We keep getting asked by schools and robot-car hobbyists for a small camera head that looks around: a two-axis pan-tilt mount driven by hobby servos, with the camera already on it. Plan on 50,000 a year. It should turn 180 degrees on both axes, from the ceiling round to the floor in front of the robot, and make a half turn in half a second. We'll rate it at 0.16 N m stalled on each axis at 4.8 V, and kids will hold the head while it pushes, so nothing may break then. The host has 2 A for the drives and sends ordinary servo pulses through three-way 2.54 mm plugs.

It screws to the robot's deck with four 2 mm screws on a 31 x 27 mm rectangle, on a pad of 45 x 40 mm. Everything that moves has to stay under 90 mm above the deck and within 80 mm of the pan axis. Keep it under 60 g. Our customers' code is written for the OV7670 sensor, 640 x 480 at 30 frames a second, on an 18-pin header (2 x 9 at 2.54 mm) with 3.3 V and at most 100 mA. Most plug in a ribbon socket 11 mm high, some use jumper wires with 14 mm housings. Allow 12 g for plug and cable. Some will swap in their own camera board later, with hand tools. Indoor use, dry.

We have the usual range to call on: sheet metal and machining locally, printers for samples, a moulder with its own toolroom, a board assembler, and catalogue suppliers for motors, optics and hardware.

The designer's answer:

**What has to swing, and how far**

The load is small. I expect about 22 g on the tilt axis (a servo, a plate and the camera), plus 12 g for the plug and cable. If all 34 g sat at the farthest corner of the capped lens, 41 mm from the tilt axis, gravity would ask 0.034 x 9.81 x 0.041 = 0.014 N m. The rating of 0.16 N m is therefore for kids' hands and quick moves. I let a small servo work steadily at a third of stall, 0.053 N m, which leaves plenty.

A 9 g servo of the SG90 class gives 0.16 N m at 4.8 V, turns 180 degrees and runs at 600 deg/s unloaded. Two stalled together draw 2 x 0.7 = 1.4 A, inside the host's 2 A. The next size up weighs around 20 g. Two of those would take the head from about 50 g to 72 g, so they are out.

**Where the tilt axis goes**

The tidy layout puts the tilt axis straight above the pan axis. The lens must also look down, though, and it reaches 33.5 mm from the tilt axis with its cap on. The pan servo's upper end is 34.3 mm above the deck, so the axis would have to be at 68 mm, and the lens corner would then swing up to 109 mm. The limit is 90.

I put the tilt axis 27.7 mm ahead of pan and 45.5 mm up, so the lens comes down in front of the base. The highest point of the sweep is 45.5 + 41.2 = 87 mm. The widest is the rear corner of the camera board when it points forward, 70 mm from the pan axis. At the bottom of its travel the capped lens is 9 mm above the deck. The price is weight near the base's front edge: the head must be screwed down and won't stand by itself.

**Pan: servo upside down**

With its shaft up, the pan servo would stand still and so would its lead. But the base would then need a tall cradle and its own fastening for the case. I hang the servo shaft down in the yoke instead. The two yoke halves hold it with the same two screws that join them, and the base becomes one low moulding. Both leads now move with the yoke.

The servo's cross horn lies in a ribbed pocket in the base, with four 1.4 mm screws from below at 6.6 mm radius. At stall each takes 0.16 / (4 x 0.0066) = 6 N, even without the ribs. A collar round the pocket gives the leads something to turn round. It stops 0.6 mm short of the servo's case and 3.5 mm short of the yoke, so the servo's shaft carries the weight. With the lens out in front that is 0.034 x 9.81 x 0.069 = 0.023 N m of tipping moment, plus a little for the yoke. A hand that stalls the tilt there pushes with 0.16 / 0.041 = 3.9 N and tips the shaft with 3.9 x 0.069 = 0.27 N m, far more. On the horn's screws that is about 0.27 / 0.0132 = 20 N of pull, or 20 / (3.14 x 1.4 x 1.4) = 3 MPa of shear round their threads in the horn's acetal, which stands over ten times that. A bearing ring on the collar would take knocks better, but it would add friction and have to run true with the shaft. I leave it out, and test the shaft with hands and knocks.

**The yoke in two halves**

A one-piece yoke needs slides for the pivot pin, the horn's pocket and the grooves for the servo's ears. Split down the middle, all of these lie along the tilt axis, and each half pulls straight out of its mould. The ears slide into grooves that narrow from 2.68 to 2.55 mm, around ears 2.5 mm thick. This takes up the draft and leaves 0.05 mm of play at the bottom.

The cheeks are 2 mm thick and 32 mm over both. The tilt servo's single horn sits in a teardrop pocket outside one cheek, with two screws from inside. At stall that cheek takes 160 N mm, and a hand at the lens adds 4 N at an 18 mm lever, about 230 N mm in all. If the strut in front of the cheek's window carried it alone (5.4 mm wide, 2 mm thick, section modulus 9.7 mm³), it would see 24 MPa. PA6 that has taken up room moisture yields at roughly twice that. The window's 1 mm corners can raise the stress by half, to 36 MPa, still short of yield.

On the other cheek a moulded 4.0 mm pin carries a 4.25 mm ring on the tilt plate. The pin enters the ring by only 1.2 mm, 0.3 mm of it chamfer. At 4 N that is 4 / (4.0 x 0.9) = 1.1 MPa, little for PA6, but the depth is not generous.

**Holding the camera so that it can be changed**

The tilt plate is 1.9 mm thick and lies flat on the tilt servo's case. The servo's ears are screwed to two lugs under it, 28 mm apart, so stall puts 0.16 / 0.028 = 5.7 N on each screw. The screws grip only the 2 mm of the lug. The front lip is 25.6 mm wide because it passes between cheeks 28 mm apart when the lens looks down.

Moulded clips would fit one board only. Screws would fix one hole pattern, and the board's rear holes lie beyond the plate's end. I use two 2.5 mm cable ties through the board's front holes; side cutters take them off, and another board goes on the same way. The board rests on three low ribs. On the pin side the tie has to pass between the ring's ear and the cheek. I shift the plate 1.2 mm sideways, which leaves 1.2 mm there for a 1.0 mm strap, and the loop sits in a notch in the ear.

The camera board is 34.5 x 34 mm FR4, etched and reflowed, with regulators for 2.8 and 1.8 V that are not drawn. The sensor's 60 mW is about 21 mA at 2.8 V, well under the limit. The lens is a stock M12 x 0.5 board lens in a moulded holder, locked by a small screw once focused.

**Making it**

At 50,000 a year all the plastic pieces are injection moulded, with 0.6 to 2 degrees of draft on the tall walls. Base, yoke halves and plate are PA6, which is tough enough for thin lugs and self-tapping screws. The base and yoke halves need no slides. The plate needs three: one for the ring's bore and two for the screw holes. The lens holder is ABS, which hardly swells with damp, so focus stays put; its thread is tapped after moulding. The cap is LDPE, soft enough to snap over the lens and to strip off its core. Servos, horns, lens, screws, ties and header are bought. The horns come with the servos and are snipped to length.

**Assembly and leads**

Both servos are driven to mid travel first. The cross horn goes into the base and the single horn into its cheek. The plate's ring goes on the pin, then the tilt servo is screwed to the plate. The pan servo slides into the pin half, the horn half closes over it, and two screws join the yoke. The tilt horn's centre screw follows. The yoke then drops onto the base, and the pan centre screw goes in from below. Camera, ties and cap follow, and the leads are laid round the collar last. To change the pan servo, the base has to come off the deck.

Each lead makes a turn round the collar and doubles back in a loose loop that rolls as the yoke pans. There is no clip or duct for it; the clip on the tilt plate stays empty.

**Check against the brief**

- Height: met, 87 of 90 mm at the worst tilt with the cap on. Radius: met, 70 of 80 mm. The host's camera cable is not counted; how far it stands out is to be tested.
- Deck pad: met for the base, 37 x 33 mm on 45 x 40, holes on 31 x 27; the loose leads lie beyond the pad, as drawn just over 30 mm to the side of the pan axis, and the buyer has yet to say whether the deck is free there. The front two holes are awkward: each needs the lens pointed forward and the yoke panned about 40 degrees, and its centre is then only 1.5 mm clear of the cheek. Driver access is to be tested.
- Mass: about 50 of 60 g by estimate, of which the servos are 18 g; to be weighed.
- Travel: missed at one end with stock splines, though the servos give 180 degrees on both axes. The lens starts 7 degrees forward of straight up. A 20-tooth spline steps by 18 degrees, so a horn can sit up to 9 degrees off centre. With only 180 degrees in the servo, one end then falls up to 9 degrees short. Before release, the servo order must set each spline to its own horn's pocket at mid travel; how closely the maker can hold that, and at what price, is to be worked out with him, and the model still has the stock servo. Full travel at both ends is to be tested.
- Half turn in 0.5 s: 0.3 s at unloaded speed; to be tested with the camera on.
- Stall at 0.16 N m: the base's screws hold on the sums above, and so does the horn cheek with the tilt stalled. With the pan stalled a hand bends that cheek sideways, across its 2 mm; this is still to be worked out. The rest of the brackets, the pan servo's shaft and both servos' plastic gears, with the head held by hand, are to be tested. A stalled motor also heats with 0.7 x 4.8 = 3.4 W; how long it stands that must be settled with the maker.
- Supply: met, 1.4 of 2 A for the drives and about 25 of 100 mA for the camera. The servo leads end in three-way 2.54 mm sockets.
- Camera: met, an OV7670 with 640 x 480 at 30 frames a second, on a 2 x 9 header at 2.54 mm.
- Ribbon socket: met, 10.7 mm clear of the pan servo at the tightest tilt, and 10.7 - 32 x sin 9° = 5.7 mm with the horn 9 degrees off. The tilt servo's ear would strike the pan servo only with a tilt horn about 21 degrees off centre the wrong way, and the spline allows 9 at most. With the axis 5 mm lower, about 7 degrees would do it.
- Jumper wires: met with the tilt horn within about 4 degrees of centre. The housings clear the pan servo by 7.8 mm. With the axis at 40.5 mm they would clear by only 2.8 mm, and their wires would need about 5 degrees of tilt. The header lies 32 mm behind the axis, so the wires ask for 32 x sin 5° = 2.8 mm more. The axis is 5 mm higher, and the other 2.2 mm allow for a horn about 4 degrees off. A stock spline can put the horn up to 9 degrees off, and the wrong way that would still press the wires at the end of travel. The spline order must therefore hold the tilt horn within 4 degrees; with stock servos this stays open. How tightly the wires bend is to be tested.
- Board swap: met for a board with holes near the same front corners, with side cutters and new ties; other boards are to be tested. The ties hold only the front of the board, so it needs a finger on its lens side when the plug is pushed on from behind.

Other weak spots: gear play of a degree or two will show in the picture, and a servo lets go when its pulses stop. Near full tilt the loose pan plug can lie in the lens's way until it is connected to the host.

design.py (build123d, millimetres) builds the pieces and their assembly, and ends with product, the parts list, where each made piece names the folder of its shop programs. Its other words: bodies: what moves as one, the first standing still; joins: how the copies of a body hold; joints: a tree, each at 0 in the pose drawn; flexible: thin and springy; cables: drawn only; order: each copy with the way it comes from, and how far; show: about six seconds of the product at work; stands: false if it is held, hung or bolted down; mounted: what a wall, door or bench holds; in_place: wound, tied or threaded where it sits; yearly: how many are made in a year; spec: the ratings, loads, sizes and flows of such a product; drives: what moves each axis; tools: tool points with their payload. Part 1 of 2:

FILE: design.py
"""Two-axis pan-tilt head: four moulded brackets, two bought 9 g servos and an OV7670 camera board."""
import math

from build123d import *


DRAFT = 0.6  # degrees, on moulded walls
LEAN = math.tan(math.radians(DRAFT))

# Axes: pan is z; tilt lies along y, ahead of it
TILT_AHEAD, TILT_HEIGHT = 27.7, 45.5
TILT_POSE = 7  # the lens leans so far forward of straight up
# The tilt ends where 21.7 mm stay free behind the camera's header: the host's ribbon socket, 11 high, clears the pan servo by 10.7
PAN_RANGE, TILT_RANGE = [-90, 90], [0, 180]

# Servo SG90, bought with its lead, horns and screws: the output is z, the case's bottom z = 0, its longer end at +x
STALL, SPEED = 0.16, 600  # N m and degrees a second at 4.8 V
CASE_L, CASE_W, CASE_R, CASE_EDGE = 22.8, 12.2, 1.0, 0.6
CASE_NEAR = 6.0  # output axis to the lead's end
CASE_MID = CASE_L / 2 - CASE_NEAR
SEAM_Z, DECK_Z, CASE_TOP, TOWER_TOP, SEAM_W = 5.0, 16.0, 22.7, 26.7, 0.15
TOWER_R, DOME_R, DOME_X = 5.9, 3.05, 6.0
EAR_L, EAR_W, EAR_T, EAR_PITCH, EAR_HOLE, EAR_SLIT = 32.3, CASE_W, 2.5, 28.0, 2.1, 1.1  # ears of the standard 9 g micro servo
EAR_HOLES = [(CASE_MID + s * EAR_PITCH / 2, 0) for s in (-1, 1)]
EAR_MARK_D, EAR_MARK_Y = 2.2, 3.7  # ejector marks
POST_IN, POST_R, HEAD_SEAT = 1.25, 1.1, 0.9  # corner steps for the case screws
SCREW_POSTS = [(CASE_MID + s * (CASE_L / 2 - POST_IN), -s * (CASE_W / 2 - POST_IN)) for s in (-1, 1)]
LEAD_SLOT_W, LEAD_SLOT_L, LEAD_SLOT_H, LEAD_Z = 3.7, 2.2, 2.5, 1.6
SPLINE_D, SPLINE_ROOT, SPLINE_TEETH, SPLINE_L, SPLINE_TOP = 4.8, 4.35, 20, 2.6, 29.4  # micro servo spline, 20 teeth
JOURNAL_PLAY, SPLINE_HOLE_L = 0.06, 4.8

# Horns, from the servos' bags and snipped to their pockets: z = 0 lies on the end of the spline
HUB_D, HUB_L, HORN_WEB, HORN_FACE, HORN_T, HORN_BORE = 6.9, 2.3, 0.8, 1.7, 1.4, 4.6
HORN_HOLE, HORN_FIRST, HORN_STEP = 1.05, 4.6, 2.0
HORN_HOLES = [HORN_FIRST + k * HORN_STEP for k in range(5)]
ARM_L, ARM_TIP_R, ARM_SNIP, ARM_SNIP_W = 13.7, 2.3, 13.5, 1.8
CROSS_LONG, CROSS_LONG_W, CROSS_SHORT, CROSS_SHORT_W = 9.6, 5.0, 8.4, 4.0
HORN_PLAY = 0.1
SERVO_H = SPLINE_TOP + HORN_FACE

# Base
BASE_L, BASE_W, BASE_T, BASE_R, BASE_OFFSET = 37, 33, 3, 2.8, 4.3
BASE_HOLES, BASE_HOLE, BASE_BORE, BASE_BORE_DEPTH = (31, 27), 2.4, 4.0, 1.3
BASE_WALL = 1.6  # the horn's seat is cored out from below for the screw heads
COLLAR_D, COLLAR_WALL, COLLAR_TOP = 23.2, 1.3, 11
SEAT_Z, SEAT_RIB, SEAT_RIB_H = 3.2, 1.1, 2.8
CROSS_SCREWS = [(HORN_HOLES[1] * a, HORN_HOLES[1] * b) for a, b in ((1, 0), (0, 1), (-1, 0), (0, -1))]

# Yoke halves: origin on the tilt axis, x to the rear, y up, z outward from the seam
PAN_BOTTOM = SEAT_Z + SERVO_H - TILT_HEIGHT  # the inverted pan servo's bottom
CRADLE_L, CRADLE_HALF, CRADLE_FLOOR, CRADLE_TOP, CRADLE_R, YOKE_WALL = 35.6, 9, -31, -21.9, 1.6, 1.6
CRADLE_MID = TILT_AHEAD - CASE_MID
CRADLE_FRONT, CRADLE_REAR = CRADLE_MID - CRADLE_L / 2, CRADLE_MID + CRADLE_L / 2
CHEEK_OUT, CHEEK_T, CHEEK_R, CHEEK_CREASE, CHEEK_SLOPE = 16, 2, 5.2, -19, 44.3
CHEEK_KNEE = (14.6, 3.4)
SHELF_UNDER = -23.6
SHELF_OUT = CHEEK_OUT - (CHEEK_CREASE - SHELF_UNDER)
WINDOW_FRONT, WINDOW_TOP, WINDOW_FLOOR, WINDOW_KNEE, WINDOW_REAR = 10.1, -3.6, -17.9, 14.7, 24.9
GUSSET_PITCH, GUSSET_W, GUSSET_H = 14.6, 1.2, 3.0
YOKE_SCREWS = [(CRADLE_MID + s * 14.7, -24.55) for s in (-1, 1)]
YOKE_SEAT, YOKE_BORE = 3.4, 3.95  # seat's depth
SPIGOT_D, SPIGOT_L = 3.2, 0.8
SERVO_PLAY, EAR_PLAY, LEAD_IN = 0.15, 0.05, 0.3  # round the pan servo, and at the bottom of its ears' grooves
PIVOT_D, PIVOT_END, PIVOT_BOSS, PIVOT_PLAY = 4.0, 18.5, 6.6, 0.25
RIM_T, ARM_SCREW_SEAT = 0.8, 0.5  # seat's depth
ARM_SCREWS = [(HORN_HOLES[k], 0) for k in (1, 3)]

# Tilt plate: origin on the tilt axis in the yoke's seam, x to the rear, z along the lens
TILT_BOTTOM = CHEEK_OUT + HORN_T - SERVO_H  # y of the tilt servo's bottom
PLATE_UNDER, PLATE_TOP = CASE_W / 2, 8.0
PLATE_Y, PLATE_W, PLATE_FRONT, PLATE_REAR, PLATE_R = -1.2, 35.6, 0.7, 28, 7.5
LIP_FRONT, LIP_Y, LIP_W = -9, -0.5, 25.6
STRIP_W, SLOT_W, SLOT_FROM, SLOT_TO = 1.8, 2.6, 4.0, 18.8
STUB_H = 1.5
REST_X, REST_W, REST_T = 27.2, 14, 1.2
DISH_D, DISH_DEPTH = 24, 0.5  # the round recess under the board
RIB_X, RIB_Y, RIB_W, RIB_T, RIB_H = -4.1, 2.2, 6.2, 1.0, 2.6
CLIP_X, CLIP_Y, CLIP_GAP, CLIP_BACK, CLIP_T, CLIP_W, CLIP_H, CLIP_BARB, CLIP_UNDER = -6.9, -8.8, 4.2, -5.4, 1.2, 1.7, 3.9, 0.8, 2.2
MOUNT_T, MOUNT_R, MOUNT_FOOT = 2.0, 2.2, 26
MOUNT_Y = TILT_BOTTOM + DECK_Z
RING_R, RING_FOOT = 4.4, 14
TIE_W, TIE_T, TIE_HEAD, TIE_SLOT_Z = 2.5, 1.0, (3.9, 4.4, 3.3), 2.6  # strap of the standard 2.5 x 100 cable tie
TIE_SLOT_W, TIE_SLOT_R = TIE_W + 1, 0.4  # the width that this tie asks of a slot
TIE_RAIL, TIE_PITCH, TIE_NOTCH_R, TIE_NOTCH = 0.3, 0.8, 1.0, 0.05  # the strap's teeth between its rails

# Camera: origin on the lens axis, at the board's underside
LENS_X = 16.4  # along the plate from the tilt axis
BOARD_L, BOARD_W, BOARD_T, BOARD_FRONT = 34.5, 34, 1.6, -13.1
BOARD_REAR = BOARD_FRONT + BOARD_L
BOARD_HOLE, BOARD_EDGE = 3.3, 2.5
BOARD_HOLES = [(x, s * (BOARD_W / 2 - BOARD_EDGE)) for x in (BOARD_FRONT + BOARD_EDGE, BOARD_REAR - BOARD_EDGE) for s in (-1, 1)]
PITCH, HEADER_N, HEADER_EDGE, HEADER_PIN, HEADER_OUT, HEADER_HOLE = 2.54, 9, 4.9, 0.64, 6, 1.0  # 2.54 mm header, 2 x 9
HEADER_X = BOARD_REAR - HEADER_EDGE - PITCH / 2
HEADER_PINS = [(HEADER_X + s * PITCH / 2, (k - (HEADER_N - 1) / 2) * PITCH) for k in range(HEADER_N) for s in (1, -1)]
SENSOR = (4.2, 3.8, 0.9)  # OV7670 chip-scale package
FOOT, FOOT_H, HOLDER_WALL, NECK_D, NECK_TOP = 16.9, 7.9, 1.3, 15.6, 13.1
LUG_PITCH, LUG_D, LUG_DISH, HOLDER_HOLE = 20, 4.7, (3.2, 0.2), 1.8
HOLDER_SCREWS = [(0, s * LUG_PITCH / 2) for s in (-1, 1)]
LOCK_Z, LOCK_W, LOCK_HOLE = 11.5, 2.5, 1.1
LENS_THREAD, LENS_PITCH = 12, 0.5  # S-mount, M12 x 0.5
LENS_BACK, LENS_NECK, LENS_FRONT, LENS_HEAD, GLASS_D = 5.5, 18.3, 21.4, 14, 8.4  # heights above the board
CAP_D, CAP_TOP_D, CAP_H, CAP_T, CAP_RIM = 15.6, 15.3, 4.8, 1.0, 0.7
CAP_PLAY, BEAD, BEAD_RAMP, BEAD_ARC = 0.04, 0.3, 0.5, 30  # three beads snap behind the lens's head

# Screws (diameter, length), leads and sockets
LONG_SCREW, CENTRE_SCREW, HORN_SCREW, ARM_SCREW = (2, 8), (2, 5), (1.4, 4), (1.4, 3.5)
CASE_SCREW, HOLDER_SCREW, LOCK_SCREW = (1, 18), (1.6, 6), (1.4, 3)
PILOT, CLEAR = 0.8, 0.2  # pilot hole as a share of the screw; play of a clearance hole
CORE_D = 1.2
SOCKET = (14, 7.9, 2.6)  # three-way servo socket, 2.54 mm

BOTTOM = (Align.CENTER, Align.CENTER, Align.MIN)


def polar(radius, degrees):
    return radius * math.cos(math.radians(degrees)), radius * math.sin(math.radians(degrees))


def tangent(point, radius, side):
    """Where a line from the point touches a circle about the origin."""
    return polar(radius, math.degrees(math.atan2(point[1], point[0]) + side * math.acos(radius / math.hypot(*point))))


def level(z):
    return Plane.XY.offset(z)


# ---------------------------------------------------------------- servo
def make_servo_case():
    with BuildPart() as case:
        with BuildSketch():
            with Locations((CASE_MID, 0)):
                RectangleRounded(CASE_L, CASE_W, CASE_R)
        extrude(amount=CASE_TOP)
        chamfer(case.faces().sort_by(Axis.Z)[0].edges(), CASE_EDGE)
        with BuildSketch(level(SEAM_Z - SEAM_W), level(DECK_Z - SEAM_W)):  # seams of bottom cover and gear cover
            with Locations((CASE_MID, 0)):
                Rectangle(CASE_L + 1, CASE_W + 1)
                RectangleRounded(CASE_L - 2 * SEAM_W, CASE_W - 2 * SEAM_W, CASE_R - SEAM_W, mode=Mode.SUBTRACT)
        extrude(amount=SEAM_W, mode=Mode.SUBTRACT)
        with BuildSketch(level(CASE_TOP)) as tower:
            Circle(TOWER_R)
            with Locations((DOME_X, 0)):
                Circle(DOME_R)
            fillet([v for v in tower.vertices() if abs(v.Y) > 1], 0.4)
        extrude(amount=TOWER_TOP - CASE_TOP)
        chamfer(case.faces().sort_by(Axis.Z)[-1].edges(), 0.2)
        with BuildSketch(level(DECK_Z)):  # ears
            with Locations((CASE_MID, 0)):
                RectangleRounded(EAR_L, EAR_W, CASE_R / 2)
                with GridLocations(EAR_L, 0, 2, 1):
                    Rectangle(EAR_L - EAR_PITCH, EAR_SLIT, mode=Mode.SUBTRACT)
            with Locations(*EAR_HOLES):
                Circle(EAR_HOLE / 2, mode=Mode.SUBTRACT)
        extrude(amount=EAR_T)
        with Locations((CASE_MID, 0, DECK_Z + EAR_T)), GridLocations(EAR_PITCH, 2 * EAR_MARK_Y, 2, 2):
            Hole(EAR_MARK_D / 2, 0.1)
        with BuildSketch():  # corner steps
            with Locations((CASE_MID, 0)), GridLocations(CASE_L, CASE_W, 2, 2):
                RectangleRounded(2 * (POST_IN + POST_R), 2 * (POST_IN + POST_R), POST_R)
        extrude(amount=HEAD_SEAT, mode=Mode.SUBTRACT)
        with Locations(*SCREW_POSTS):
            Cylinder(CASE_SCREW[0] / 2, HEAD_SEAT + CASE_SCREW[1] + 0.7, align=BOTTOM, mode=Mode.SUBTRACT)
        with Locations((-CASE_NEAR, 0, 0)):  # the lead's way out
            Box(2 * LEAD_SLOT_L, LEAD_SLOT_W, LEAD_SLOT_H, align=BOTTOM, mode=Mode.SUBTRACT)
        with Locations((0, 0, TOWER_TOP)):
            Hole((SPLINE_D + JOURNAL_PLAY) / 2, TOWER_TOP - CASE_TOP)
    return case.part


def spline_outline(play=0.0):
    step = 360 / SPLINE_TEETH
    with BuildSketch(mode=Mode.PRIVATE) as outline:
        Polygon(*[polar(d / 2 + play, (k + share) * step) for k in range(SPLINE_TEETH)
                  for d, share in ((SPLINE_D, -0.12), (SPLINE_D, 0.12), (SPLINE_ROOT, 0.38), (SPLINE_ROOT, 0.62))], align=None)
    return outline.sketch


def make_servo_output():
    with BuildPart() as output:
        with Locations((0, 0, CASE_TOP)):
            Cylinder(SPLINE_D / 2, SPLINE_TOP - SPLINE_L - CASE_TOP, align=BOTTOM)
        extrude(level(SPLINE_TOP - SPLINE_L) * spline_outline(-0.01), SPLINE_L)
        with Locations((0, 0, SPLINE_TOP)):
            Hole(PILOT * CENTRE_SCREW[0] / 2, SPLINE_HOLE_L)
    return output.part


# ---------------------------------------------------------------- horns
def arm_outline(grow=0.0):
    """The single horn's teardrop, and the pocket and rim round it."""
    big, small, far = HUB_D / 2 + grow, ARM_TIP_R + grow, ARM_L - ARM_TIP_R
    angle = math.degrees(math.acos((big - small) / far))
    (x0, y0), (x1, y1) = polar(big, angle), polar(small, angle)
    with BuildSketch(mode=Mode.PRIVATE) as outline:
        with BuildLine():
            ThreePointArc((x0, y0), (-big, 0), (x0, -y0))
            Line((x0, -y0), (far + x1, -y1))
            ThreePointArc((far + x1, -y1), (far + small, 0), (far + x1, y1))
            Line((far + x1, y1), (x0, y0))
        make_face()
    return outline.sketch


def cross_outline(grow=0.0, reach=0.0):
    """The cross horn; with reach, its arms run on as the pocket's channels."""
    root, tip, far = HUB_D / 2 + 0.05 + grow, CROSS_LONG_W / 2 + grow, CROSS_LONG + reach
    tip -= (root - tip) * reach / CROSS_LONG
    with BuildSketch(mode=Mode.PRIVATE) as outline:
        Polygon((-far, -tip), (0, -root), (far, -tip), (far, tip), (0, root), (-far, tip), align=None)
        SlotOverall(2 * (CROSS_SHORT + 2 * reach), CROSS_SHORT_W + 2 * grow, rotation=90)
        fillet([v for v in outline.vertices() if 2 < math.hypot(v.X, v.Y) < CROSS_SHORT - 2], 2 - grow)
    return outline.sketch


def horn(outline, holes):
    with BuildPart() as part:
        extrude(level(HORN_FACE - HORN_T) * outline, HORN_T)
        with Locations((0, 0, -HUB_L)):
            Cylinder(HUB_D / 2 - 0.05, HUB_L + HORN_FACE - HORN_T, align=BOTTOM)
        chamfer(part.faces().sort_by(Axis.Z)[0].edges(), 0.3)
        extrude(spline_outline(0.01), -HUB_L, mode=Mode.SUBTRACT)
        with Locations((0, 0, -HUB_L)):  # lead-in for the spline
            Cone(SPLINE_D / 2 + 0.1, SPLINE_ROOT / 2 - 0.05, 0.4, align=BOTTOM, mode=Mode.SUBTRACT)
        with Locations((0, 0, HORN_FACE)):
            CounterBoreHole((CENTRE_SCREW[0] + CLEAR) / 2, HORN_BORE / 2, HORN_FACE - HORN_WEB)
        with Locations(*[(x, y, HORN_FACE) for x, y in holes]):
            Hole(HORN_HOLE / 2, HORN_T)
    return part.part


def make_single_horn():
    knee = ARM_L - ARM_TIP_R
    with BuildSketch(mode=Mode.PRIVATE) as snipped:
        add(arm_outline())
        with Locations((knee, 0)):
            Rectangle(ARM_L, HUB_D, align=(Align.MIN, Align.CENTER), mode=Mode.SUBTRACT)
        Polygon((knee, -ARM_TIP_R), (ARM_SNIP, -ARM_SNIP_W / 2), (ARM_SNIP, ARM_SNIP_W / 2), (knee, ARM_TIP_R), align=None)
    return horn(snipped.sketch, [(x, 0) for x in HORN_HOLES])


def make_cross_horn():
    return horn(cross_outline(), [(s * r, 0) for s in (-1, 1) for r in HORN_HOLES[:3]] + [(0, s * r) for s in (-1, 1) for r in HORN_HOLES[:2]])


# ---------------------------------------------------------------- base
def make_base():
    bore = COLLAR_D / 2 - COLLAR_WALL
    holes = [(BASE_OFFSET + a * BASE_HOLES[0] / 2, b * BASE_HOLES[1] / 2) for a in (-1, 1) for b in (-1, 1)]
    with BuildPart() as base:
        with BuildSketch():
            with Locations((BASE_OFFSET, 0)):
                RectangleRounded(BASE_L, BASE_W, BASE_R)
        extrude(amount=BASE_T, taper=2)
        fillet(base.faces().sort_by(Axis.Z)[-1].edges(), 0.6)
        with BuildSketch(level(BASE_T)):
            Circle(COLLAR_D / 2)
        extrude(amount=COLLAR_TOP - BASE_T, taper=1)
        fillet([e for e in base.edges().filter_by(GeomType.CIRCLE) if e.radius > bore and e.arc_center.Z < COLLAR_TOP - 1], 0.5)
        with BuildSketch(level(COLLAR_TOP)):
            Circle(bore + 0.1)
        extrude(amount=SEAT_Z - COLLAR_TOP, taper=1, mode=Mode.SUBTRACT)
        with BuildSketch(level(SEAT_Z)):  # ribs round the cross horn
            add(cross_outline(HORN_PLAY + SEAT_RIB, 3))
            add(cross_outline(HORN_PLAY, 4), mode=Mode.SUBTRACT)
            Circle(bore + COLLAR_WALL / 2, mode=Mode.INTERSECT)
        extrude(amount=SEAT_RIB_H)
        Cylinder(bore - 1, SEAT_Z - BASE_WALL, align=BOTTOM, mode=Mode.SUBTRACT)
        with Locations(*[(x, y, BASE_T) for x, y in holes]):
            CounterBoreHole(BASE_HOLE / 2, BASE_BORE / 2, BASE_BORE_DEPTH)
        Cylinder(HORN_BORE / 2, SEAT_Z, align=BOTTOM, mode=Mode.SUBTRACT)  # the driver's way to the centre screw
        with Locations(*CROSS_SCREWS):
            Cylinder((HORN_SCREW[0] + CLEAR) / 2, SEAT_Z, align=BOTTOM, mode=Mode.SUBTRACT)
    return base.part


# ---------------------------------------------------------------- yoke
def yoke_inside():
    """The inner face of a half from seam to cheek, as (height, distance from the seam)."""
    inner = CHEEK_OUT - CHEEK_T
    crease = CHEEK_CREASE + CHEEK_T * math.tan(math.radians(22.5))
    foot = inner - (crease - CRADLE_TOP)
    return [(CRADLE_TOP, 0), (CRADLE_TOP + foot * LEAN, foot), (crease, inner), (2 * CHEEK_R, inner)]


def yoke_half():
    fall = math.tan(math.radians(CHEEK_SLOPE))
    ear_y = PAN_BOTTOM - DECK_Z - EAR_T / 2
    groove = EAR_T + EAR_PLAY + EAR_W * LEAN
    shelf = SHELF_UNDER - (SHELF_OUT - CRADLE_HALF) * LEAN
    with BuildPart() as half:
        with BuildSketch() as outline:
            with BuildLine():
                crown = tangent(CHEEK_KNEE, CHEEK_R, 1)
                Polyline((0, -CHEEK_R), (CRADLE_FRONT, -CHEEK_R), (CRADLE_FRONT, CRADLE_FLOOR), (CRADLE_REAR, CRADLE_FLOOR),
                         (CRADLE_REAR, CHEEK_KNEE[1] - (CRADLE_REAR - CHEEK_KNEE[0]) * fall), CHEEK_KNEE, crown)
                ThreePointArc(crown, (-CHEEK_R, 0), (0, -CHEEK_R))
            make_face()
            fillet([v for v in outline.vertices() if v.Y < CRADLE_FLOOR + 1 or (v.X > 1 and v.Y > CHEEK_CREASE)
                    and abs(v.X - crown[0]) > 1], CRADLE_R)
        extrude(amount=CHEEK_OUT, taper=DRAFT)
        with BuildSketch(level(CHEEK_OUT)) as window:
            Polygon((WINDOW_FRONT, WINDOW_TOP), (WINDOW_FRONT, WINDOW_FLOOR), (WINDOW_REAR, WINDOW_FLOOR),
                    (WINDOW_REAR, WINDOW_TOP - (WINDOW_REAR - WINDOW_KNEE) * fall * 0.9), (WINDOW_KNEE, WINDOW_TOP), align=None)
            fillet(window.vertices(), 1.0)
        extrude(amount=-CHEEK_T, mode=Mode.SUBTRACT)
        chamfer(half.faces().sort_by(Axis.Z)[-1].edges(), 0.25)
        with BuildSketch(Plane.YZ):  # cradle, shelf, slope and cheek in section
            Polygon((CRADLE_FLOOR - 1, 0), *yoke_inside(), (2 * CHEEK_R, CHEEK_OUT + 1), (CHEEK_CREASE + 1, CHEEK_OUT + 1),
                    (SHELF_UNDER, SHELF_OUT), (shelf, CRADLE_HALF), (CRADLE_FLOOR - 1, CRADLE_HALF), align=None)
        extrude(amount=CRADLE_REAR + 1, both=True, mode=Mode.INTERSECT)
        for s in (-1, 1):  # gussets under the shelf
            with BuildSketch(Plane.YZ.offset(CRADLE_MID + s * GUSSET_PITCH / 2)):
                Polygon((SHELF_UNDER - GUSSET_H, CRADLE_HALF), (SHELF_UNDER + 0.2, CRADLE_HALF), (SHELF_UNDER + 0.2, SHELF_OUT), align=None)
            extrude(amount=GUSSET_W / 2, both=True)
        with BuildSketch():  # the servo's way through floor and shelf
            with Locations((CRADLE_MID, (CRADLE_FLOOR + CRADLE_TOP) / 2)):
                Rectangle(CASE_L + 2 * SERVO_PLAY, CRADLE_TOP - CRADLE_FLOOR + 2)
        extrude(amount=CASE_W / 2 + SERVO_PLAY, taper=DRAFT, mode=Mode.SUBTRACT)
        with BuildSketch():  # grooves for its ears
            with Locations((CRADLE_MID, ear_y)):
                Rectangle(EAR_L + 2 * SERVO_PLAY, groove)
        extrude(amount=EAR_W / 2 + EAR_PLAY, taper=DRAFT, mode=Mode.SUBTRACT)
        with BuildSketch():
            with Locations((CRADLE_MID, ear_y)):
                Rectangle(EAR_L + 2 * (SERVO_PLAY + LEAD_IN), groove + 2 * LEAD_IN)
        extrude(amount=2 * LEAD_IN, taper=40, mode=Mode.SUBTRACT)
        with BuildSketch():  # the hollow behind the side wall
            with Locations((CRADLE_MID, ear_y)):
                Rectangle(CASE_L + 2 * SERVO_PLAY, CRADLE_TOP - YOKE_WALL - ear_y, align=(Align.CENTER, Align.MIN))
        extrude(amount=CRADLE_HALF - YOKE_WALL, taper=DRAFT, mode=Mode.SUBTRACT)
    return half.part


def make_pin_half():
    with BuildPart() as half:
        add(yoke_half())
        with Locations((0, 0, CHEEK_OUT)):
            Cylinder(PIVOT_BOSS / 2, PLATE_W / 2 - PLATE_Y - STRIP_W - CHEEK_OUT - 0.15, align=BOTTOM)
            Cylinder(PIVOT_D / 2, PIVOT_END - CHEEK_OUT, align=BOTTOM)
        chamfer(half.faces().sort_by(Axis.Z)[-1].edges(), 0.3)
        Cylinder(PIVOT_D / 2 - 1.1, PIVOT_END - YOKE_WALL, align=BOTTOM, mode=Mode.SUBTRACT)  # the pin is cored from inside
        with Locations(*YOKE_SCREWS):
            Cylinder((LONG_SCREW[0] + CLEAR) / 2, YOKE_SEAT, align=BOTTOM, mode=Mode.SUBTRACT)
            Cylinder(SPIGOT_D / 2 + 0.05, SPIGOT_L + 0.1, align=BOTTOM, mode=Mode.SUBTRACT)
        with Locations(*[(x, y, YOKE_SEAT) for x, y in YOKE_SCREWS]):
            Cone(YOKE_BORE / 2, YOKE_BORE / 2 + CHEEK_OUT * LEAN, CHEEK_OUT, align=BOTTOM, mode=Mode.SUBTRACT)
    return half.part


def make_horn_half():
    with BuildPart() as half:
        add(mirror(yoke_half(), Plane.XY, mode=Mode.PRIVATE))
        with BuildSketch(level(-CHEEK_OUT)):  # the rim of the horn's pocket
            add(arm_outline(HORN_PLAY + RIM_T))
            add(arm_outline(HORN_PLAY), mode=Mode.SUBTRACT)
        extrude(amount=-HORN_T)
        chamfer(half.faces().sort_by(Axis.Z)[0].edges(), 0.2)
        with Locations((0, 0, -CHEEK_OUT)):
            Cylinder(HUB_D / 2 + 0.05, CHEEK_T, align=BOTTOM, mode=Mode.SUBTRACT)
        with Locations(*[(x, y, CHEEK_T - CHEEK_OUT) for x, y in ARM_SCREWS]):
            CounterBoreHole((ARM_SCREW[0] + CLEAR) / 2, ARM_SCREW[0] + 0.05, ARM_SCREW_SEAT, CHEEK_T)
        with Locations(*YOKE_SCREWS):
            Cone(SPIGOT_D / 2, SPIGOT_D / 2 - 0.15, SPIGOT_L, align=BOTTOM)
        with BuildSketch(level(SPIGOT_L)):
            with Locations(*YOKE_SCREWS):
                Circle(PILOT * LONG_SCREW[0] / 2 + 0.03)
        extrude(amount=YOKE_WALL - CRADLE_HALF - SPIGOT_L, taper=DRAFT, mode=Mode.SUBTRACT)
    return half.part


# ---------------------------------------------------------------- tilt plate
def hanger(eye, radius, front, rear, y, thickness):
    """A drafted lug under the plate, from two points on its underside round an eye on the x axis."""
    a, b = (tangent((x - eye, PLATE_UNDER), radius, s) for x, s in ((front, 1), (rear, -1)))
    a, b, thin = (a[0] + eye, a[1]), (b[0] + eye, b[1]), (PLATE_UNDER + radius + 1) * LEAN
    with BuildPart(mode=Mode.PRIVATE) as lug:
        with BuildSketch(Plane.XZ.offset(-y)):
            with BuildLine():
                Polyline(a, (front, PLATE_UNDER), (rear, PLATE_UNDER), b)
                ThreePointArc(b, (eye, -radius), a)
            make_face()
        extrude(amount=thickness, both=True)
        with BuildSketch(Plane.YZ):
            Polygon((y - thickness / 2, PLATE_UNDER), (y - thickness / 2 + thin, -radius - 1),
                    (y + thickness / 2 - thin, -radius - 1), (y + thickness / 2, PLATE_UNDER), align=None)
        extrude(amount=PLATE_REAR, both=True, mode=Mode.INTERSECT)
    return lug.part


RING_Y = PLATE_Y - PLATE_W / 2 + STRIP_W / 2
TIE_X = LENS_X + BOARD_HOLES[0][0]


def tie_slot():
    """A notch in the edge of the ring's ear: the tie's tail slides straight up behind the ear, and its loop is drawn into the notch."""
    deep = TIE_SLOT_Z + RING_R
    with BuildSketch(mode=Mode.PRIVATE) as slot:
        with Locations((TIE_X, TIE_SLOT_Z)):
            Trapezoid(TIE_SLOT_W + 2 * deep * LEAN, deep, 90 - DRAFT, align=(Align.CENTER, Align.MAX))
        fillet(slot.vertices().group_by(Axis.Y)[-1], TIE_SLOT_R)
    return slot.sketch


def wire_clamp():
    """Two barbed prongs beside the lip's notch."""
    thin = 2 * CLIP_H * LEAN
    with BuildPart(mode=Mode.PRIVATE) as clamp:
        with BuildSketch(Plane.YZ.offset(CLIP_X)) as prongs:
            for s in (-1, 1):
                Polygon(*[(CLIP_Y + s * (CLIP_GAP / 2 + out), PLATE_TOP + up) for out, up in (
                    (0, 0), (CLIP_W, 0), (CLIP_W - 0.2, CLIP_H), (-0.3, CLIP_H), (-CLIP_BARB, CLIP_UNDER + 0.5), (-CLIP_BARB, CLIP_UNDER), (-0.1, CLIP_UNDER))][::s], align=None)
            fillet(prongs.vertices().group_by(Axis.Y)[-1], 0.6)
        extrude(amount=CLIP_T, both=True)
        with BuildSketch(Plane.XZ):
            Polygon((CLIP_X - CLIP_T / 2, PLATE_TOP), (CLIP_X + CLIP_T / 2, PLATE_TOP),
                    (CLIP_X + CLIP_T / 2 - thin, PLATE_TOP + CLIP_H), (CLIP_X - CLIP_T / 2 + thin, PLATE_TOP + CLIP_H), align=None)
        extrude(amount=PLATE_W, both=True, mode=Mode.INTERSECT)
    return clamp.part


def make_tilt_plate():
    left, right = PLATE_Y - PLATE_W / 2, PLATE_Y + PLATE_W / 2
    lip = LIP_Y - LIP_W / 2, LIP_Y + LIP_W / 2
    (front_eye, _), (rear_eye, _) = EAR_HOLES
    post_y = MOUNT_Y + PLATE_UNDER * LEAN - MOUNT_T / 2
    lugs = [hanger(0, RING_R, PLATE_FRONT, RING_FOOT, RING_Y, STRIP_W),
            hanger(front_eye, MOUNT_R, LIP_FRONT, front_eye + MOUNT_R + 0.2, post_y, MOUNT_T),
            hanger(rear_eye, MOUNT_R, rear_eye - MOUNT_R - 0.2, MOUNT_FOOT, post_y, MOUNT_T)]
    with BuildPart() as plate:
        with BuildSketch(level(PLATE_UNDER)) as outline:
            Polygon((LIP_FRONT, lip[0]), (PLATE_FRONT, lip[0]), (PLATE_FRONT, left), (PLATE_REAR, left), (PLATE_REAR, right),
                    (PLATE_FRONT, right), (PLATE_FRONT, lip[1]), (LIP_FRONT, lip[1]), align=None)
            fillet(outline.vertices().group_by(Axis.X)[-1], PLATE_R)
            fillet([v for v in outline.vertices() if v.X < LIP_FRONT + 1 or v.X < PLATE_FRONT + 1 and v.Y > right - 1], 2)
        extrude(amount=PLATE_TOP - PLATE_UNDER)
        with BuildSketch(Plane.XZ):  # the lip's rounded nose
            with Locations((LIP_FRONT, PLATE_TOP)):
                Rectangle(2.6, 2.6)
            with Locations((LIP_FRONT + 1.3, PLATE_TOP - 1.3)):
                Circle(1.3, mode=Mode.SUBTRACT)
        extrude(amount=PLATE_W, both=True, mode=Mode.SUBTRACT)
        with BuildSketch(level(PLATE_UNDER)):
            with Locations(((SLOT_FROM + SLOT_TO) / 2, PLATE_Y)), GridLocations(0, PLATE_W - 2 * STRIP_W - SLOT_W, 1, 2):
                Rectangle(SLOT_TO - SLOT_FROM, SLOT_W)
            with Locations((LIP_FRONT, CLIP_Y)):
                Rectangle(2 * (CLIP_BACK - LIP_FRONT), CLIP_GAP)
        extrude(amount=PLATE_TOP - PLATE_UNDER, mode=Mode.SUBTRACT)
        with Locations(((PLATE_FRONT + PLATE_REAR) / 2, PLATE_Y, PLATE_TOP)):
            Hole(DISH_D / 2, DISH_DEPTH)
        with BuildSketch(level(PLATE_TOP)):  # the board's three rests
            with Locations(((SLOT_FROM + SLOT_TO) / 2, PLATE_Y)), GridLocations(0, PLATE_W - STRIP_W, 1, 2):
                Rectangle(SLOT_TO - SLOT_FROM, STRIP_W)
            with Locations((REST_X, PLATE_Y)):
                Rectangle(REST_T, REST_W)
        extrude(amount=STUB_H, taper=3)
        with BuildSketch(level(PLATE_TOP)):
            with Locations((RIB_X, RIB_Y)):
                RectangleRounded(RIB_T, RIB_W, 0.3)
        extrude(amount=RIB_H, taper=1)
        chamfer(plate.faces().sort_by(Axis.Z)[-1].edges(), 0.2)
        add(lugs + [wire_clamp()])
        with BuildSketch(Plane.XZ.offset(-RING_Y)):
            Circle((PIVOT_D + PIVOT_PLAY) / 2)
            add(tie_slot())
        extrude(amount=STRIP_W, both=True, mode=Mode.SUBTRACT)
        with BuildSketch(Plane.XZ.offset(-post_y)):
            with Locations(*EAR_HOLES):
                Circle(PILOT * LONG_SCREW[0] / 2)
        extrude(amount=MOUNT_T, both=True, mode=Mode.SUBTRACT)
    return plate.part


def cable_tie(lowest):
    """Drawn tight through a board hole and round the plate's edge; y runs outward from the plate's middle."""
    hole = BOARD_W / 2 - BOARD_EDGE
    inner, strip, edge = hole + 1.05, PLATE_W / 2 - STRIP_W, PLATE_W / 2
    under, top = PLATE_TOP + STUB_H, PLATE_TOP + STUB_H + BOARD_T
    with BuildPart() as tie:
        with BuildSketch(Plane.YZ):
            with BuildLine():
                Polyline((inner, top + 1), (inner, under), (strip, PLATE_TOP), (strip, lowest), (edge, lowest))
                belly = ThreePointArc((edge, lowest), (edge + 0.55, (lowest + top) / 2), (edge - 0.2, top))
                ThreePointArc((edge - 0.2, top), (edge - 1, top + 0.75), (inner, top + 1))
            held = make_face()
            offset(amount=TIE_T)
            add(held, mode=Mode.SUBTRACT)
        extrude(amount=TIE_W / 2, both=True)
        with BuildSketch(Plane.YZ):  # teeth
            shares = [(k + 0.5) * TIE_PITCH / belly.length for k in range(int(belly.length / TIE_PITCH))]
            with Locations(*[belly @ t + (belly % t).rotate(Axis.Z, -90) * (TIE_T + TIE_NOTCH_R - TIE_NOTCH) for t in shares]):
                Circle(TIE_NOTCH_R)
        extrude(amount=TIE_W / 2 - TIE_RAIL, both=True, mode=Mode.SUBTRACT)
        with BuildSketch(level(top)):
            with Locations((0.4, hole)):
                RectangleRounded(*TIE_HEAD[:2], 0.8)
        extrude(amount=TIE_HEAD[2])
        fillet(tie.faces().sort_by(Axis.Z)[-1].edges(), 0.4)
        with BuildSketch(level(top + TIE_HEAD[2])):  # the pawl's window round the cut tail
            with Locations((0.4, hole)):
                Rectangle(TIE_W + 0.2, 2.2)
                Rectangle(TIE_W - 0.3, TIE_T, mode=Mode.SUBTRACT)
        extrude(amount=-0.8, mode=Mode.SUBTRACT)
    return tie.part


def make_horn_side_tie():
    return cable_tie(PLATE_UNDER)


def make_pin_side_tie():
    with BuildPart() as tie:
        add(mirror(cable_tie(TIE_SLOT_Z), Plane.XZ, mode=Mode.PRIVATE))
    return tie.part


# ---------------------------------------------------------------- camera
def make_camera_board():
    with BuildPart() as board:
        with BuildSketch():
            with Locations((BOARD_FRONT + BOARD_L / 2, 0)):
                Rectangle(BOARD_L, BOARD_W)
            for places, d in ((BOARD_HOLES, BOARD_HOLE), (HOLDER_SCREWS, HOLDER_HOLE), (HEADER_PINS, HEADER_HOLE)):
                with Locations(*places):
                    Circle(d / 2, mode=Mode.SUBTRACT)
        extrude(amount=BOARD_T)
    return board.part


def make_image_sensor():
    with BuildPart() as sensor:
        Box(*SENSOR, align=BOTTOM)
        with Locations((0, 0, SENSOR[2] - 0.05)):  # the image area under its glass
            Box(1.76, 2.36, 0.05, align=BOTTOM, mode=Mode.SUBTRACT)
    return sensor.part


def make_header_bar():
    with BuildPart() as bar:
        with BuildSketch():
            with Locations((HEADER_X, 0)), GridLocations(0, PITCH, 1, HEADER_N):
                RectangleRounded(2 * PITCH, PITCH, 0.4)
            with Locations(*HEADER_PINS):
                Rectangle(HEADER_PIN - 0.02, HEADER_PIN - 0.02, mode=Mode.SUBTRACT)
        extrude(amount=-PITCH)
    return bar.part


def make_header_pins():
    low = -PITCH - HEADER_OUT
    with BuildPart() as pins:
        with Locations(*[(x, y, low) for x, y in HEADER_PINS]):
            Box(HEADER_PIN, HEADER_PIN, BOARD_T + 1.2 - low, align=BOTTOM)
        chamfer(pins.edges().group_by(Axis.Z)[0], 0.18)
    return pins.part


def make_header_solder():
    with BuildPart() as solder:
        with Locations(*[(x, y, BOARD_T) for x, y in HEADER_PINS]):
            Cone(0.9, 0.5, 1.0, align=BOTTOM)
            Box(HEADER_PIN, HEADER_PIN, 1.0, align=BOTTOM, mode=Mode.SUBTRACT)
    return solder.part


def make_lens_holder(tapped=True):
    """z = 0 lies on the board; as moulded, the neck is at the tap's core size and has no cross hole."""
    with BuildPart() as holder:
        with BuildSketch():
            RectangleRounded(FOOT, FOOT, 0.3)
            SlotCenterToCenter(LUG_PITCH, LUG_D, rotation=90)
        extrude(amount=FOOT_H, taper=DRAFT)
        with BuildSketch(level(FOOT_H)):
            Circle(NECK_D / 2)
            with Locations((-NECK_D / 2 + 0.25, 0)):  # the lock screw's rib
                Rectangle(1.5, LOCK_W)
        extrude(amount=NECK_TOP - FOOT_H, taper=DRAFT)
        with BuildSketch():  # the sensor's dark room
            RectangleRounded(FOOT - 2 * HOLDER_WALL, FOOT - 2 * HOLDER_WALL, 0.8)
        extrude(amount=FOOT_H - HOLDER_WALL, taper=DRAFT, mode=Mode.SUBTRACT)
        core = (LENS_THREAD - LENS_PITCH) / 2
        if tapped:
            Cylinder(LENS_THREAD / 2, NECK_TOP, align=BOTTOM, mode=Mode.SUBTRACT)
        else:
            Cone(core - NECK_TOP * LEAN, core, NECK_TOP, align=BOTTOM, mode=Mode.SUBTRACT)
        with Locations((0, 0, NECK_TOP - 0.6)):
            Cone(core - 0.1, core + 0.5, 0.6, align=BOTTOM, mode=Mode.SUBTRACT)
        with Locations(*HOLDER_SCREWS):
            Cylinder(PILOT * HOLDER_SCREW[0] / 2, FOOT_H, align=BOTTOM, mode=Mode.SUBTRACT)
        with Locations(*[(x, y, FOOT_H - LUG_DISH[1]) for x, y in HOLDER_SCREWS]):
            Cone(HOLDER_SCREW[0] / 2, LUG_DISH[0] / 2, LUG_DISH[1], align=BOTTOM, mode=Mode.SUBTRACT)
        if tapped:
            with BuildSketch(Plane.YZ):
                with Locations((0, LOCK_Z)):
                    Circle(LOCK_HOLE / 2)
            extrude(amount=-FOOT, mode=Mode.SUBTRACT)
    return holder.part


GLASS_Z = LENS_FRONT - 2.6  # the front element's seat


def make_lens_barrel():
    r, head, glass = LENS_THREAD / 2, LENS_HEAD / 2, GLASS_D / 2
    turns = [NECK_TOP + 0.2 + k * LENS_PITCH for k in range(9)]  # the thread that stands out of the holder
    with BuildPart() as barrel:
        with BuildSketch(Plane.XZ):
            Polygon((3, LENS_BACK), (r - 0.4, LENS_BACK), (r, LENS_BACK + 0.4),
                    *[p for z in turns for p in ((r, z), (r - 0.25, z + 0.2), (r, z + 0.4))],
                    (r, LENS_NECK), (head - BEAD, LENS_NECK), (head, LENS_NECK + BEAD_RAMP), (head, LENS_FRONT - 0.3), (head - 0.3, LENS_FRONT), (glass + 1.3, LENS_FRONT),
                    (glass, LENS_FRONT - 1.3), (glass, GLASS_Z), (3, GLASS_Z), align=None)
        revolve(axis=Axis.Z)
    return barrel.part


def make_lens_glass():
    with BuildPart() as glass:
        # radius, the rim's two heights, the two crowns
        for r, low, high, under, over in ((GLASS_D / 2, GLASS_Z, GLASS_Z + 1.1, 0, 0.9), *[(3, z, z + 0.8, 0.6, 0.6) for z in (8, 11.5, 15)]):
            with BuildSketch(Plane.XZ):
                with BuildLine():
                    Line((0, low - under), (0, high + over))
                    TangentArc((0, high + over), (r, high), tangent=(1, 0))
                    Line((r, high), (r, low))
                    TangentArc((0, low - under), (r, low), tangent=(1, 0)) if under else Line((0, low), (r, low))
                make_face()
            revolve(axis=Axis.Z)
        with Locations((0, 0, LENS_BACK)):  # infrared filter
            Cylinder(3, 0.5, align=BOTTOM)
    return glass.part


def make_lens_cap():
    """z = 0 is its open end."""
    bore, crest = (LENS_HEAD + CAP_PLAY) / 2, LENS_NECK - (LENS_FRONT + CAP_T - CAP_H)
    mouth = bore + (CAP_H - CAP_T) * LEAN
    with BuildPart() as cap:
        Cone(CAP_D / 2, CAP_TOP_D / 2, CAP_H, align=BOTTOM)
        fillet(cap.faces().sort_by(Axis.Z)[-1].edges(), 0.3)
        Cone(mouth, bore, CAP_H - CAP_T, align=BOTTOM, mode=Mode.SUBTRACT)
        for k in range(3):
            with BuildSketch(Plane.XZ.rotated((0, 0, 120 * k))):
                Polygon((mouth + 0.05, 0), (mouth + 0.05, crest + BEAD_RAMP + 0.2), (LENS_HEAD / 2 - BEAD, crest), align=None)
            revolve(axis=Axis.Z, revolution_arc=BEAD_ARC)
        with Locations((0, 0, CAP_H)):
            Hole(CAP_TOP_D / 2 - CAP_RIM, 0.15)
    return cap.part


# ---------------------------------------------------------------- screws and sockets
def tapping_screw(d, length):
    with BuildPart() as screw:
        with BuildSketch(Plane.XZ):
            with BuildLine():
                Polyline((0.65 * d, 0.83 * d), (0, 0.83 * d), (0, -length), (0.1 * d, -length), (d / 2, 0.8 * d - length), (d / 2, 0), (0.95 * d, 0), (0.95 * d, 0.4 * d))
                TangentArc((0.95 * d, 0.4 * d), (0.65 * d, 0.83 * d), tangent=(0, 1))
            make_face()
        revolve(axis=Axis.Z)
        for plane in (Plane.XZ, Plane.YZ):  # cross recess
            with BuildSketch(plane):
                Polygon((-0.58 * d, 0.84 * d), (-0.15 * d, 0.25 * d), (0.15 * d, 0.25 * d), (0.58 * d, 0.84 * d), align=None)
            extrude(amount=0.12 * d, both=True, mode=Mode.SUBTRACT)
    return screw.part


def make_socket_housing():
    """The wires enter at x = 0; the latch windows face +z."""
    length, width, thick = SOCKET
    with BuildPart() as housing:
        Box(length, width, thick, align=(Align.MIN, Align.CENTER, Align.CENTER))
        chamfer(housing.edges().filter_by(Axis.X).group_by(Axis.Z)[0], 0.3)
        with GridLocations(0, PITCH, 1, 3):
            Box(length - 1, 1.8, 1.7, align=(Align.MIN, Align.CENTER, Align.CENTER), mode=Mode.SUBTRACT)
            Box(2 * length, 1.1, 1.1, mode=Mode.SUBTRACT)
        with BuildSketch(level(thick / 2)):
            with Locations((length / 2 + 0.5, 0)), GridLocations(0, PITCH, 1, 3):
                Rectangle(5.4, 1.8)
            with Locations((length / 2 - 0.5, 0)), GridLocations(0, PITCH, 1, 3):
                Rectangle(3.6, 1.1, mode=Mode.SUBTRACT)
        extrude(amount=-0.6, mode=Mode.SUBTRACT)
    return housing.part


def make_socket_contacts():
    with BuildPart() as contacts:
        with Locations((2, 0, 0)), GridLocations(0, PITCH, 1, 3):
            Box(SOCKET[0] - 3, 1.8, 1.4, align=(Align.MIN, Align.CENTER, Align.CENTER))
        with Locations((SOCKET[0] / 2, 0, 0)), GridLocations(0, PITCH, 1, 3):
            Box(SOCKET[0], HEADER_PIN, HEADER_PIN, align=(Align.MIN, Align.CENTER, Align.CENTER), mode=Mode.SUBTRACT)
    return contacts.part


# ---------------------------------------------------------------- places
AXIS = Pos(-TILT_AHEAD, 0, TILT_HEIGHT)
YOKE = AXIS * Rot(90, 0, 0)
HEAD = AXIS * Rot(0, -TILT_POSE, 0)
PAN_SERVO = Pos(0, 0, SEAT_Z + SERVO_H) * Rot(0, 180, 0)
TILT_SERVO = HEAD * Pos(0, TILT_BOTTOM, 0) * Rot(-90, 0, 0)
CAMERA = HEAD * Pos(LENS_X, PLATE_Y, PLATE_TOP + STUB_H)
ON_BOARD = CAMERA * Pos(0, 0, BOARD_T)
FLIP = Rot(180, 0, 0)
# each servo: its place, the body that carries its case, and the turn of its output in the case
SERVOS = {"pan": (PAN_SERVO, "yoke", 0), "tilt": (TILT_SERVO, "head", TILT_POSE)}
SOCKETS = [Location((-27.7, -2, 3.8), (165, -51, 84)), Location((7.6, -20.8, 6), (105, 16, 14))]  # pan, tilt


def point(place, *at):
    return list((place * Pos(*at)).position)


def way(place, *along):
    return list((place * Pos(*along)).position - place.position)

if __name__ == "__main__":
    servo_case, servo_output = make_servo_case(), make_servo_output()
    housing, contacts = make_socket_housing(), make_socket_contacts()
    long_screw, centre_screw, horn_screw = tapping_screw(*LONG_SCREW), tapping_screw(*CENTRE_SCREW), tapping_screw(*HORN_SCREW)
    case_screw, holder_screw, lock_screw = tapping_screw(*CASE_SCREW), tapping_screw(*HOLDER_SCREW), tapping_screw(*LOCK_SCREW)
    arm_screw = tapping_screw(*ARM_SCREW)
    assembly = Compound(children=[
        Location() * make_base(),  # Base-1
        PAN_SERVO * Pos(0, 0, SPLINE_TOP) * make_cross_horn(),  # Cross horn-1
        YOKE * make_pin_half(),  # Pin half-1
        YOKE * make_horn_half(),  # Horn half-1
        TILT_SERVO * Pos(0, 0, SPLINE_TOP) * Rot(0, 0, TILT_POSE) * make_single_horn(),  # Single horn-1
        HEAD * make_tilt_plate(),  # Tilt plate-1
        *[place * servo_case for place, _, _ in SERVOS.values()],  # Servo case
        *[place * Rot(0, 0, turn) * servo_output for place, _, turn in SERVOS.values()],  # Servo output
        *[place * Pos(x, y, HEAD_SEAT) * FLIP * case_screw for place, _, _ in SERVOS.values() for x, y in SCREW_POSTS],  # Case screw
        *[place * Pos(0, 0, SPLINE_TOP + HORN_WEB) * centre_screw for place, _, _ in SERVOS.values()],  # Centre screw
        *[Pos(x, y, SEAT_Z - BASE_WALL) * FLIP * horn_screw for x, y in CROSS_SCREWS],  # Horn screw
        *[YOKE * Pos(x, y, CHEEK_T - CHEEK_OUT - ARM_SCREW_SEAT) * arm_screw for x, y in ARM_SCREWS],  # Arm screw
        *[YOKE * Pos(x, y, YOKE_SEAT) * long_screw for x, y in YOKE_SCREWS],  # Bracket screw
        *[TILT_SERVO * Pos(x, y, DECK_Z + EAR_T) * long_screw for x, y in EAR_HOLES],  # Bracket screw
        CAMERA * make_camera_board(),  # Camera board-1
        ON_BOARD * make_image_sensor(),  # Image sensor-1
        CAMERA * make_header_bar(),  # Header bar-1
        CAMERA * make_header_pins(),  # Header pins-1
        CAMERA * make_header_solder(),  # Header solder-1
        ON_BOARD * make_lens_holder(),  # Lens holder-1
        *[CAMERA * Pos(x, y, 0) * FLIP * holder_screw for x, y in HOLDER_SCREWS],  # Holder screw
        ON_BOARD * make_lens_barrel(),  # Lens barrel-1
        ON_BOARD * make_lens_glass(),  # Lens glass-1
        ON_BOARD * Pos(-LENS_THREAD / 2 - LOCK_SCREW[1], 0, LOCK_Z) * Rot(0, -90, 0) * lock_screw,  # Lock screw-1
        ON_BOARD * Pos(0, 0, LENS_FRONT + CAP_T - CAP_H) * make_lens_cap(),  # Lens cap-1
        HEAD * Pos(TIE_X, PLATE_Y, 0) * make_horn_side_tie(),  # Horn side tie-1
        HEAD * Pos(TIE_X, PLATE_Y, 0) * make_pin_side_tie(),  # Pin side tie-1
        *[place * housing for place in SOCKETS],  # Servo socket
        *[place * contacts for place in SOCKETS],  # Socket contacts
    ])


# ---------------------------------------------------------------- leads
# Each flat lead's way from its servo to its socket: body, middle of the lead, and the direction from its brown core to its orange one
# The turn round the collar goes with the yoke, then doubles back in a loose loop that rolls on the base over the whole pan.
# No bend's radius is under three times a core's diameter; the loop lies on the horn side
LEAD_WAYS = [
    [("yoke", (10.9, 1.6, 32.9), (0.6, -0.8, 0.1)), ("yoke", (14.6, 4.3, 27.6), (0.7, -0.8, 0)), ("yoke", (14.7, 3.4, 23.1), (0.9, -0.4, 0.3)),
     ("yoke", (13.8, -7.6, 14.3), (0.8, -0.5, 0.4)), ("yoke", (6.4, -12.8, 14.3), (0.2, -0.9, -0.2)), ("yoke", (-5.1, -13.3, 11.5), (0.2, -0.6, -0.8)),
     ("yoke", (-15.4, -6.2, 6.9), (0.2, -0.1, -1)), ("yoke", (-13.4, 9, 5.2), (0, -0.1, -1)), ("yoke", (-2.1, 12.6, 5.2), (0.1, -0.1, -1)),
     ("yoke", (9.4, 14.4, 6.7), (0.2, 0, -1)), ("base", (11.1, 29.3, 6.3), (0.3, 0, -1)), ("base", (-8.2, 27.2, 2.1), (0, 0.3, -1)),
     ("base", (-21, 19.3, 2.5), (-0.6, 0.4, -0.7)), ("base", (-24.7, 12.1, 2.2), (-0.9, 0.3, -0.2))],
    [("head", (-37.4, -10.6, 43.5), (0.4, -0.3, -0.9)), ("head", (-35.4, -0.5, 37.7), (0.2, -0.5, -0.8)), ("head", (-33, 3.9, 36), (0.2, -0.5, -0.9)),
     ("yoke", (-3.1, 12.7, 34.7), (-0.2, -0.1, -1)), ("yoke", (7.6, 10.4, 31.3), (-0.4, 0.4, -0.8)), ("yoke", (15.4, 7.1, 22.7), (-0.3, 0.7, -0.7)),
     ("yoke", (13.8, -5.2, 11.9), (-0.1, 0.5, -0.8)), ("yoke", (5.8, -11.8, 9.7), (-0.1, 0.3, -1)), ("yoke", (-5.3, -11.5, 10.2), (0, 0.1, -1)),
     ("yoke", (-14.7, -4.8, 9.5), (0, -0.2, -1)), ("yoke", (-11.8, 8.3, 7.6), (0.1, 0, -1)), ("yoke", (1.2, 16.3, 10.9), (0.3, 0.1, -0.9)),
     ("base", (-3.8, 27.4, 10), (0.4, 0.1, -0.9)), ("base", (-17.6, 17.3, 4.1), (-0.3, 0.4, -0.9)), ("base", (-26.6, 1.8, 7.6), (-0.9, 0.1, 0.3)),
     ("base", (-20.6, -17.6, 6.3), (0.3, 0, 1)), ("base", (-6.7, -23.5, 5.7), (0, 0.7, 0.7))]]
LEAD_LAY = [-1, 1]  # the tilt lead leaves its slot turned over
CORES = ["#6b2f34 plastic", "#d3232f plastic", "#ff9a24 plastic"]  # brown, red, orange


def lead(k):
    """Three cores side by side, from the servo's slot into the socket's contacts."""
    (place, carrier, _), socket = list(SERVOS.values())[k], SOCKETS[k]
    out, into, cables = way(place, -1, 0, 0), way(socket, 1, 0, 0), []
    for side, finish in zip((-1, 0, 1), CORES):
        y, z = LEAD_LAY[k] * side * CORE_D, LEAD_Z
        course = [(carrier, Vector(point(place, -CASE_NEAR, y, z))),
                  *[(body, Vector(at) + Vector(across).normalized() * side * CORE_D) for body, at, across in LEAD_WAYS[k]],
                  ("base", Vector(point(socket, 0, side * PITCH, 0)))]
        curve = Edge.make_spline([at for _, at in course], [Vector(out), Vector(into)], scale=False)
        cables.append({"d": CORE_D, "finish": finish, "through": [
            [carrier, point(place, LEAD_SLOT_L - CASE_NEAR, y, z), out],
            *[[body, list(at), list(curve.tangent_at(at))] for body, at in course],
            ["base", point(socket, 2, side * PITCH, 0), into]]})
    return cables


# ---------------------------------------------------------------- product
def moulded(name, material, finish, **more):
    return {name: {"folder": name.lower().replace(" ", "_"), "material": material, "finish": finish, **more}}


def tapping(size):
    return {"bought": "TAPPING {:g}x{:g}".format(*size), "finish": "nickel"}


def servo_case_parts(k):
    return [f"Servo case-{k}", f"Case screw-{2 * k - 1}", f"Case screw-{2 * k}"]


SERVO = f"hobby servo SG90, micro 9 g, plastic gears, 4.8 V, {STALL} N m and 0.7 A at stall, {SPEED / 6:g} rpm unloaded, 180 deg of travel"
LENS = "board lens M12 x 0.5, 3.6 mm F2.0, with infrared filter"
HEADER = "pin header 2x9, 2.54 mm pitch, straight"
SERVO_SOCKET = "servo lead socket, 3 crimp contacts at 2.54 mm, 3 A"
LENS_WAY, UP, HORN_SIDE, PIN_SIDE = way(HEAD, 0, 0, 1), [0, 0, 1], [0, 1, 0], [0, -1, 0]
BEHIND = way(HEAD, 0, 0, -1)

product = {
    "name": "Two-axis pan-tilt camera head with OV7670 camera",
    "yearly": 50000,
    "pieces": {
        **moulded("Base", "PA6", "black plastic"),
        **moulded("Pin half", "PA6", "black plastic"),
        **moulded("Horn half", "PA6", "black plastic"),
        **moulded("Tilt plate", "PA6", "black plastic"),
        **moulded("Lens holder", "ABS", "black plastic", threads=[
            {"male": False, "d": LENS_THREAD, "pitch": LENS_PITCH, "from": [0, 0, NECK_TOP], "to": [0, 0, FOOT_H - HOLDER_WALL]}]),
        **moulded("Lens cap", "LDPE", "#3c3f45 plastic"),
        "Camera board": {"folder": "camera_board", "material": "FR4", "finish": "#0b5a8c plastic"},
        "Servo case": {"bought": SERVO, "material": "PC", "finish": "#2238c0 translucent plastic", "grams": 8.1},
        "Servo output": {"bought": SERVO, "material": "pom", "finish": "white plastic", "grams": 0.7},
        "Case screw": {"bought": SERVO, "material": "steel", "finish": "nickel", "grams": 0.1},
        "Cross horn": {"bought": "cross horn for 20-tooth micro spline, from the SG90's bag, long arms snipped", "material": "pom", "finish": "white plastic", "grams": 0.35},
        "Single horn": {"bought": "single horn for 20-tooth micro spline, from the SG90's bag, tip snipped", "material": "pom", "finish": "white plastic", "grams": 0.2},
        "Image sensor": {"bought": "CMOS image sensor OV7670, 640 x 480, 30 frames/s, 60 mW", "material": "glass", "finish": "#2a2438 plastic", "grams": 0.04},
        "Header bar": {"bought": HEADER, "material": "pbt", "finish": "black plastic", "grams": 0.4},
        "Header pins": {"bought": HEADER, "material": "brass", "finish": "tin", "grams": 0.85},
        "Header solder": {"bought": "solder SAC305, 18 joints", "material": "tin", "finish": "tin", "grams": 0.2},
        "Lens barrel": {"bought": LENS, "material": "aluminium", "finish": "black plastic", "grams": 3.7, "threads": [
            {"male": True, "d": LENS_THREAD, "pitch": LENS_PITCH, "from": [0, 0, LENS_NECK], "to": [0, 0, LENS_BACK]}]},
        "Lens glass": {"bought": LENS, "material": "glass", "finish": "clear", "grams": 0.6},
        "Horn side tie": {"bought": "cable tie 2.5 x 100, nylon, 80 N", "material": "pa66", "finish": "white plastic", "grams": 0.15, "flexible": True},
        "Pin side tie": {"bought": "cable tie 2.5 x 100, nylon, 80 N", "material": "pa66", "finish": "white plastic", "grams": 0.15, "flexible": True},
        "Servo socket": {"bought": SERVO_SOCKET, "material": "pa66", "finish": "black plastic", "grams": 0.2},
        "Socket contacts": {"bought": SERVO_SOCKET, "material": "brass", "finish": "tin", "grams": 0.25},
        "Bracket screw": tapping(LONG_SCREW), "Centre screw": tapping(CENTRE_SCREW), "Horn screw": tapping(HORN_SCREW), "Arm screw": tapping(ARM_SCREW),
        "Holder screw": tapping(HOLDER_SCREW), "Lock screw": tapping(LOCK_SCREW)},
    "bodies": {
        "base": ["Base-1", "Cross horn-1", *[f"Horn screw-{k}" for k in (1, 2, 3, 4)], "Servo output-1", "Centre screw-1"],
        "yoke": ["Pin half-1", "Horn half-1", "Single horn-1", "Arm screw-1", "Arm screw-2", "Bracket screw-1", "Bracket screw-2",
                 *servo_case_parts(1), "Servo output-2", "Centre screw-2"],
        "head": ["Tilt plate-1", "Bracket screw-3", "Bracket screw-4", *servo_case_parts(2), "Camera board-1", "Image sensor-1", "Header bar-1", "Header pins-1", "Header solder-1",
                 "Lens holder-1", "Holder screw-1", "Holder screw-2", "Lens barrel-1", "Lens glass-1", "Lock screw-1", "Lens cap-1", "Horn side tie-1", "Pin side tie-1"]},
    "joins": [["Image sensor-1", "Camera board-1", "solder"], ["Header pins-1", "Camera board-1", "solder"],
              ["Header solder-1", "Header pins-1", "solder"], ["Header bar-1", "Header pins-1", "press"], ["Lens cap-1", "Lens barrel-1", "snap"],
              *[[f"{side} side tie-1", held, "tie"] for side in ("Horn", "Pin") for held in ("Camera board-1", "Tilt plate-1")]],
    # The ranges are the host's, and take all of the servos' 180 degrees; each horn goes on at mid travel, but a stock spline can leave one end up to 9 degrees short
    "joints": [{"name": "pan", "type": "hinge", "on": "base", "moves": "yoke", "at": [0, 0, COLLAR_TOP], "axis": UP, "range": PAN_RANGE},
               {"name": "tilt", "type": "hinge", "on": "yoke", "moves": "head", "at": point(AXIS, 0, 0, 0), "axis": PIN_SIDE, "range": TILT_RANGE}],
    "drives": [{"joint": axis, "by": [f"Servo case-{k}", f"Servo output-{k}"], "rated": round(STALL / 3, 3), "peak": STALL, "speed": SPEED}
               for k, axis in enumerate(SERVOS, 1)],
    "tools": [{"on": "Lens barrel-1", "at": point(ON_BOARD, 0, 0, LENS_FRONT), "payload_kg": 0.012}],
    # Servo rail: 3.5 to 6 V from the host, 0.7 A a servo at stall, by the red and brown cores of its lead; the orange core brings the pulses.
    #   Motor, potentiometer and driver are inside each servo.
    # Camera rail: 3.3 V, 25 mA from the host at the header, which also carries clock, bus and pixels; the board makes 2.8 V and 1.8 V.
    #   The camera's cable is the host's: a 2.54 mm ribbon socket, 2 x 9, whose ribbon leaves to the rear. Jumper housings, 14 long, clear the pan servo by 7.8, which leaves room for their wires with the tilt horn within about 4 degrees of centre; a stock spline can be 9 off.
    # There is no brake, fan or stop button: without pulses a servo lets go.
    "cables": [*lead(0), *lead(1)],
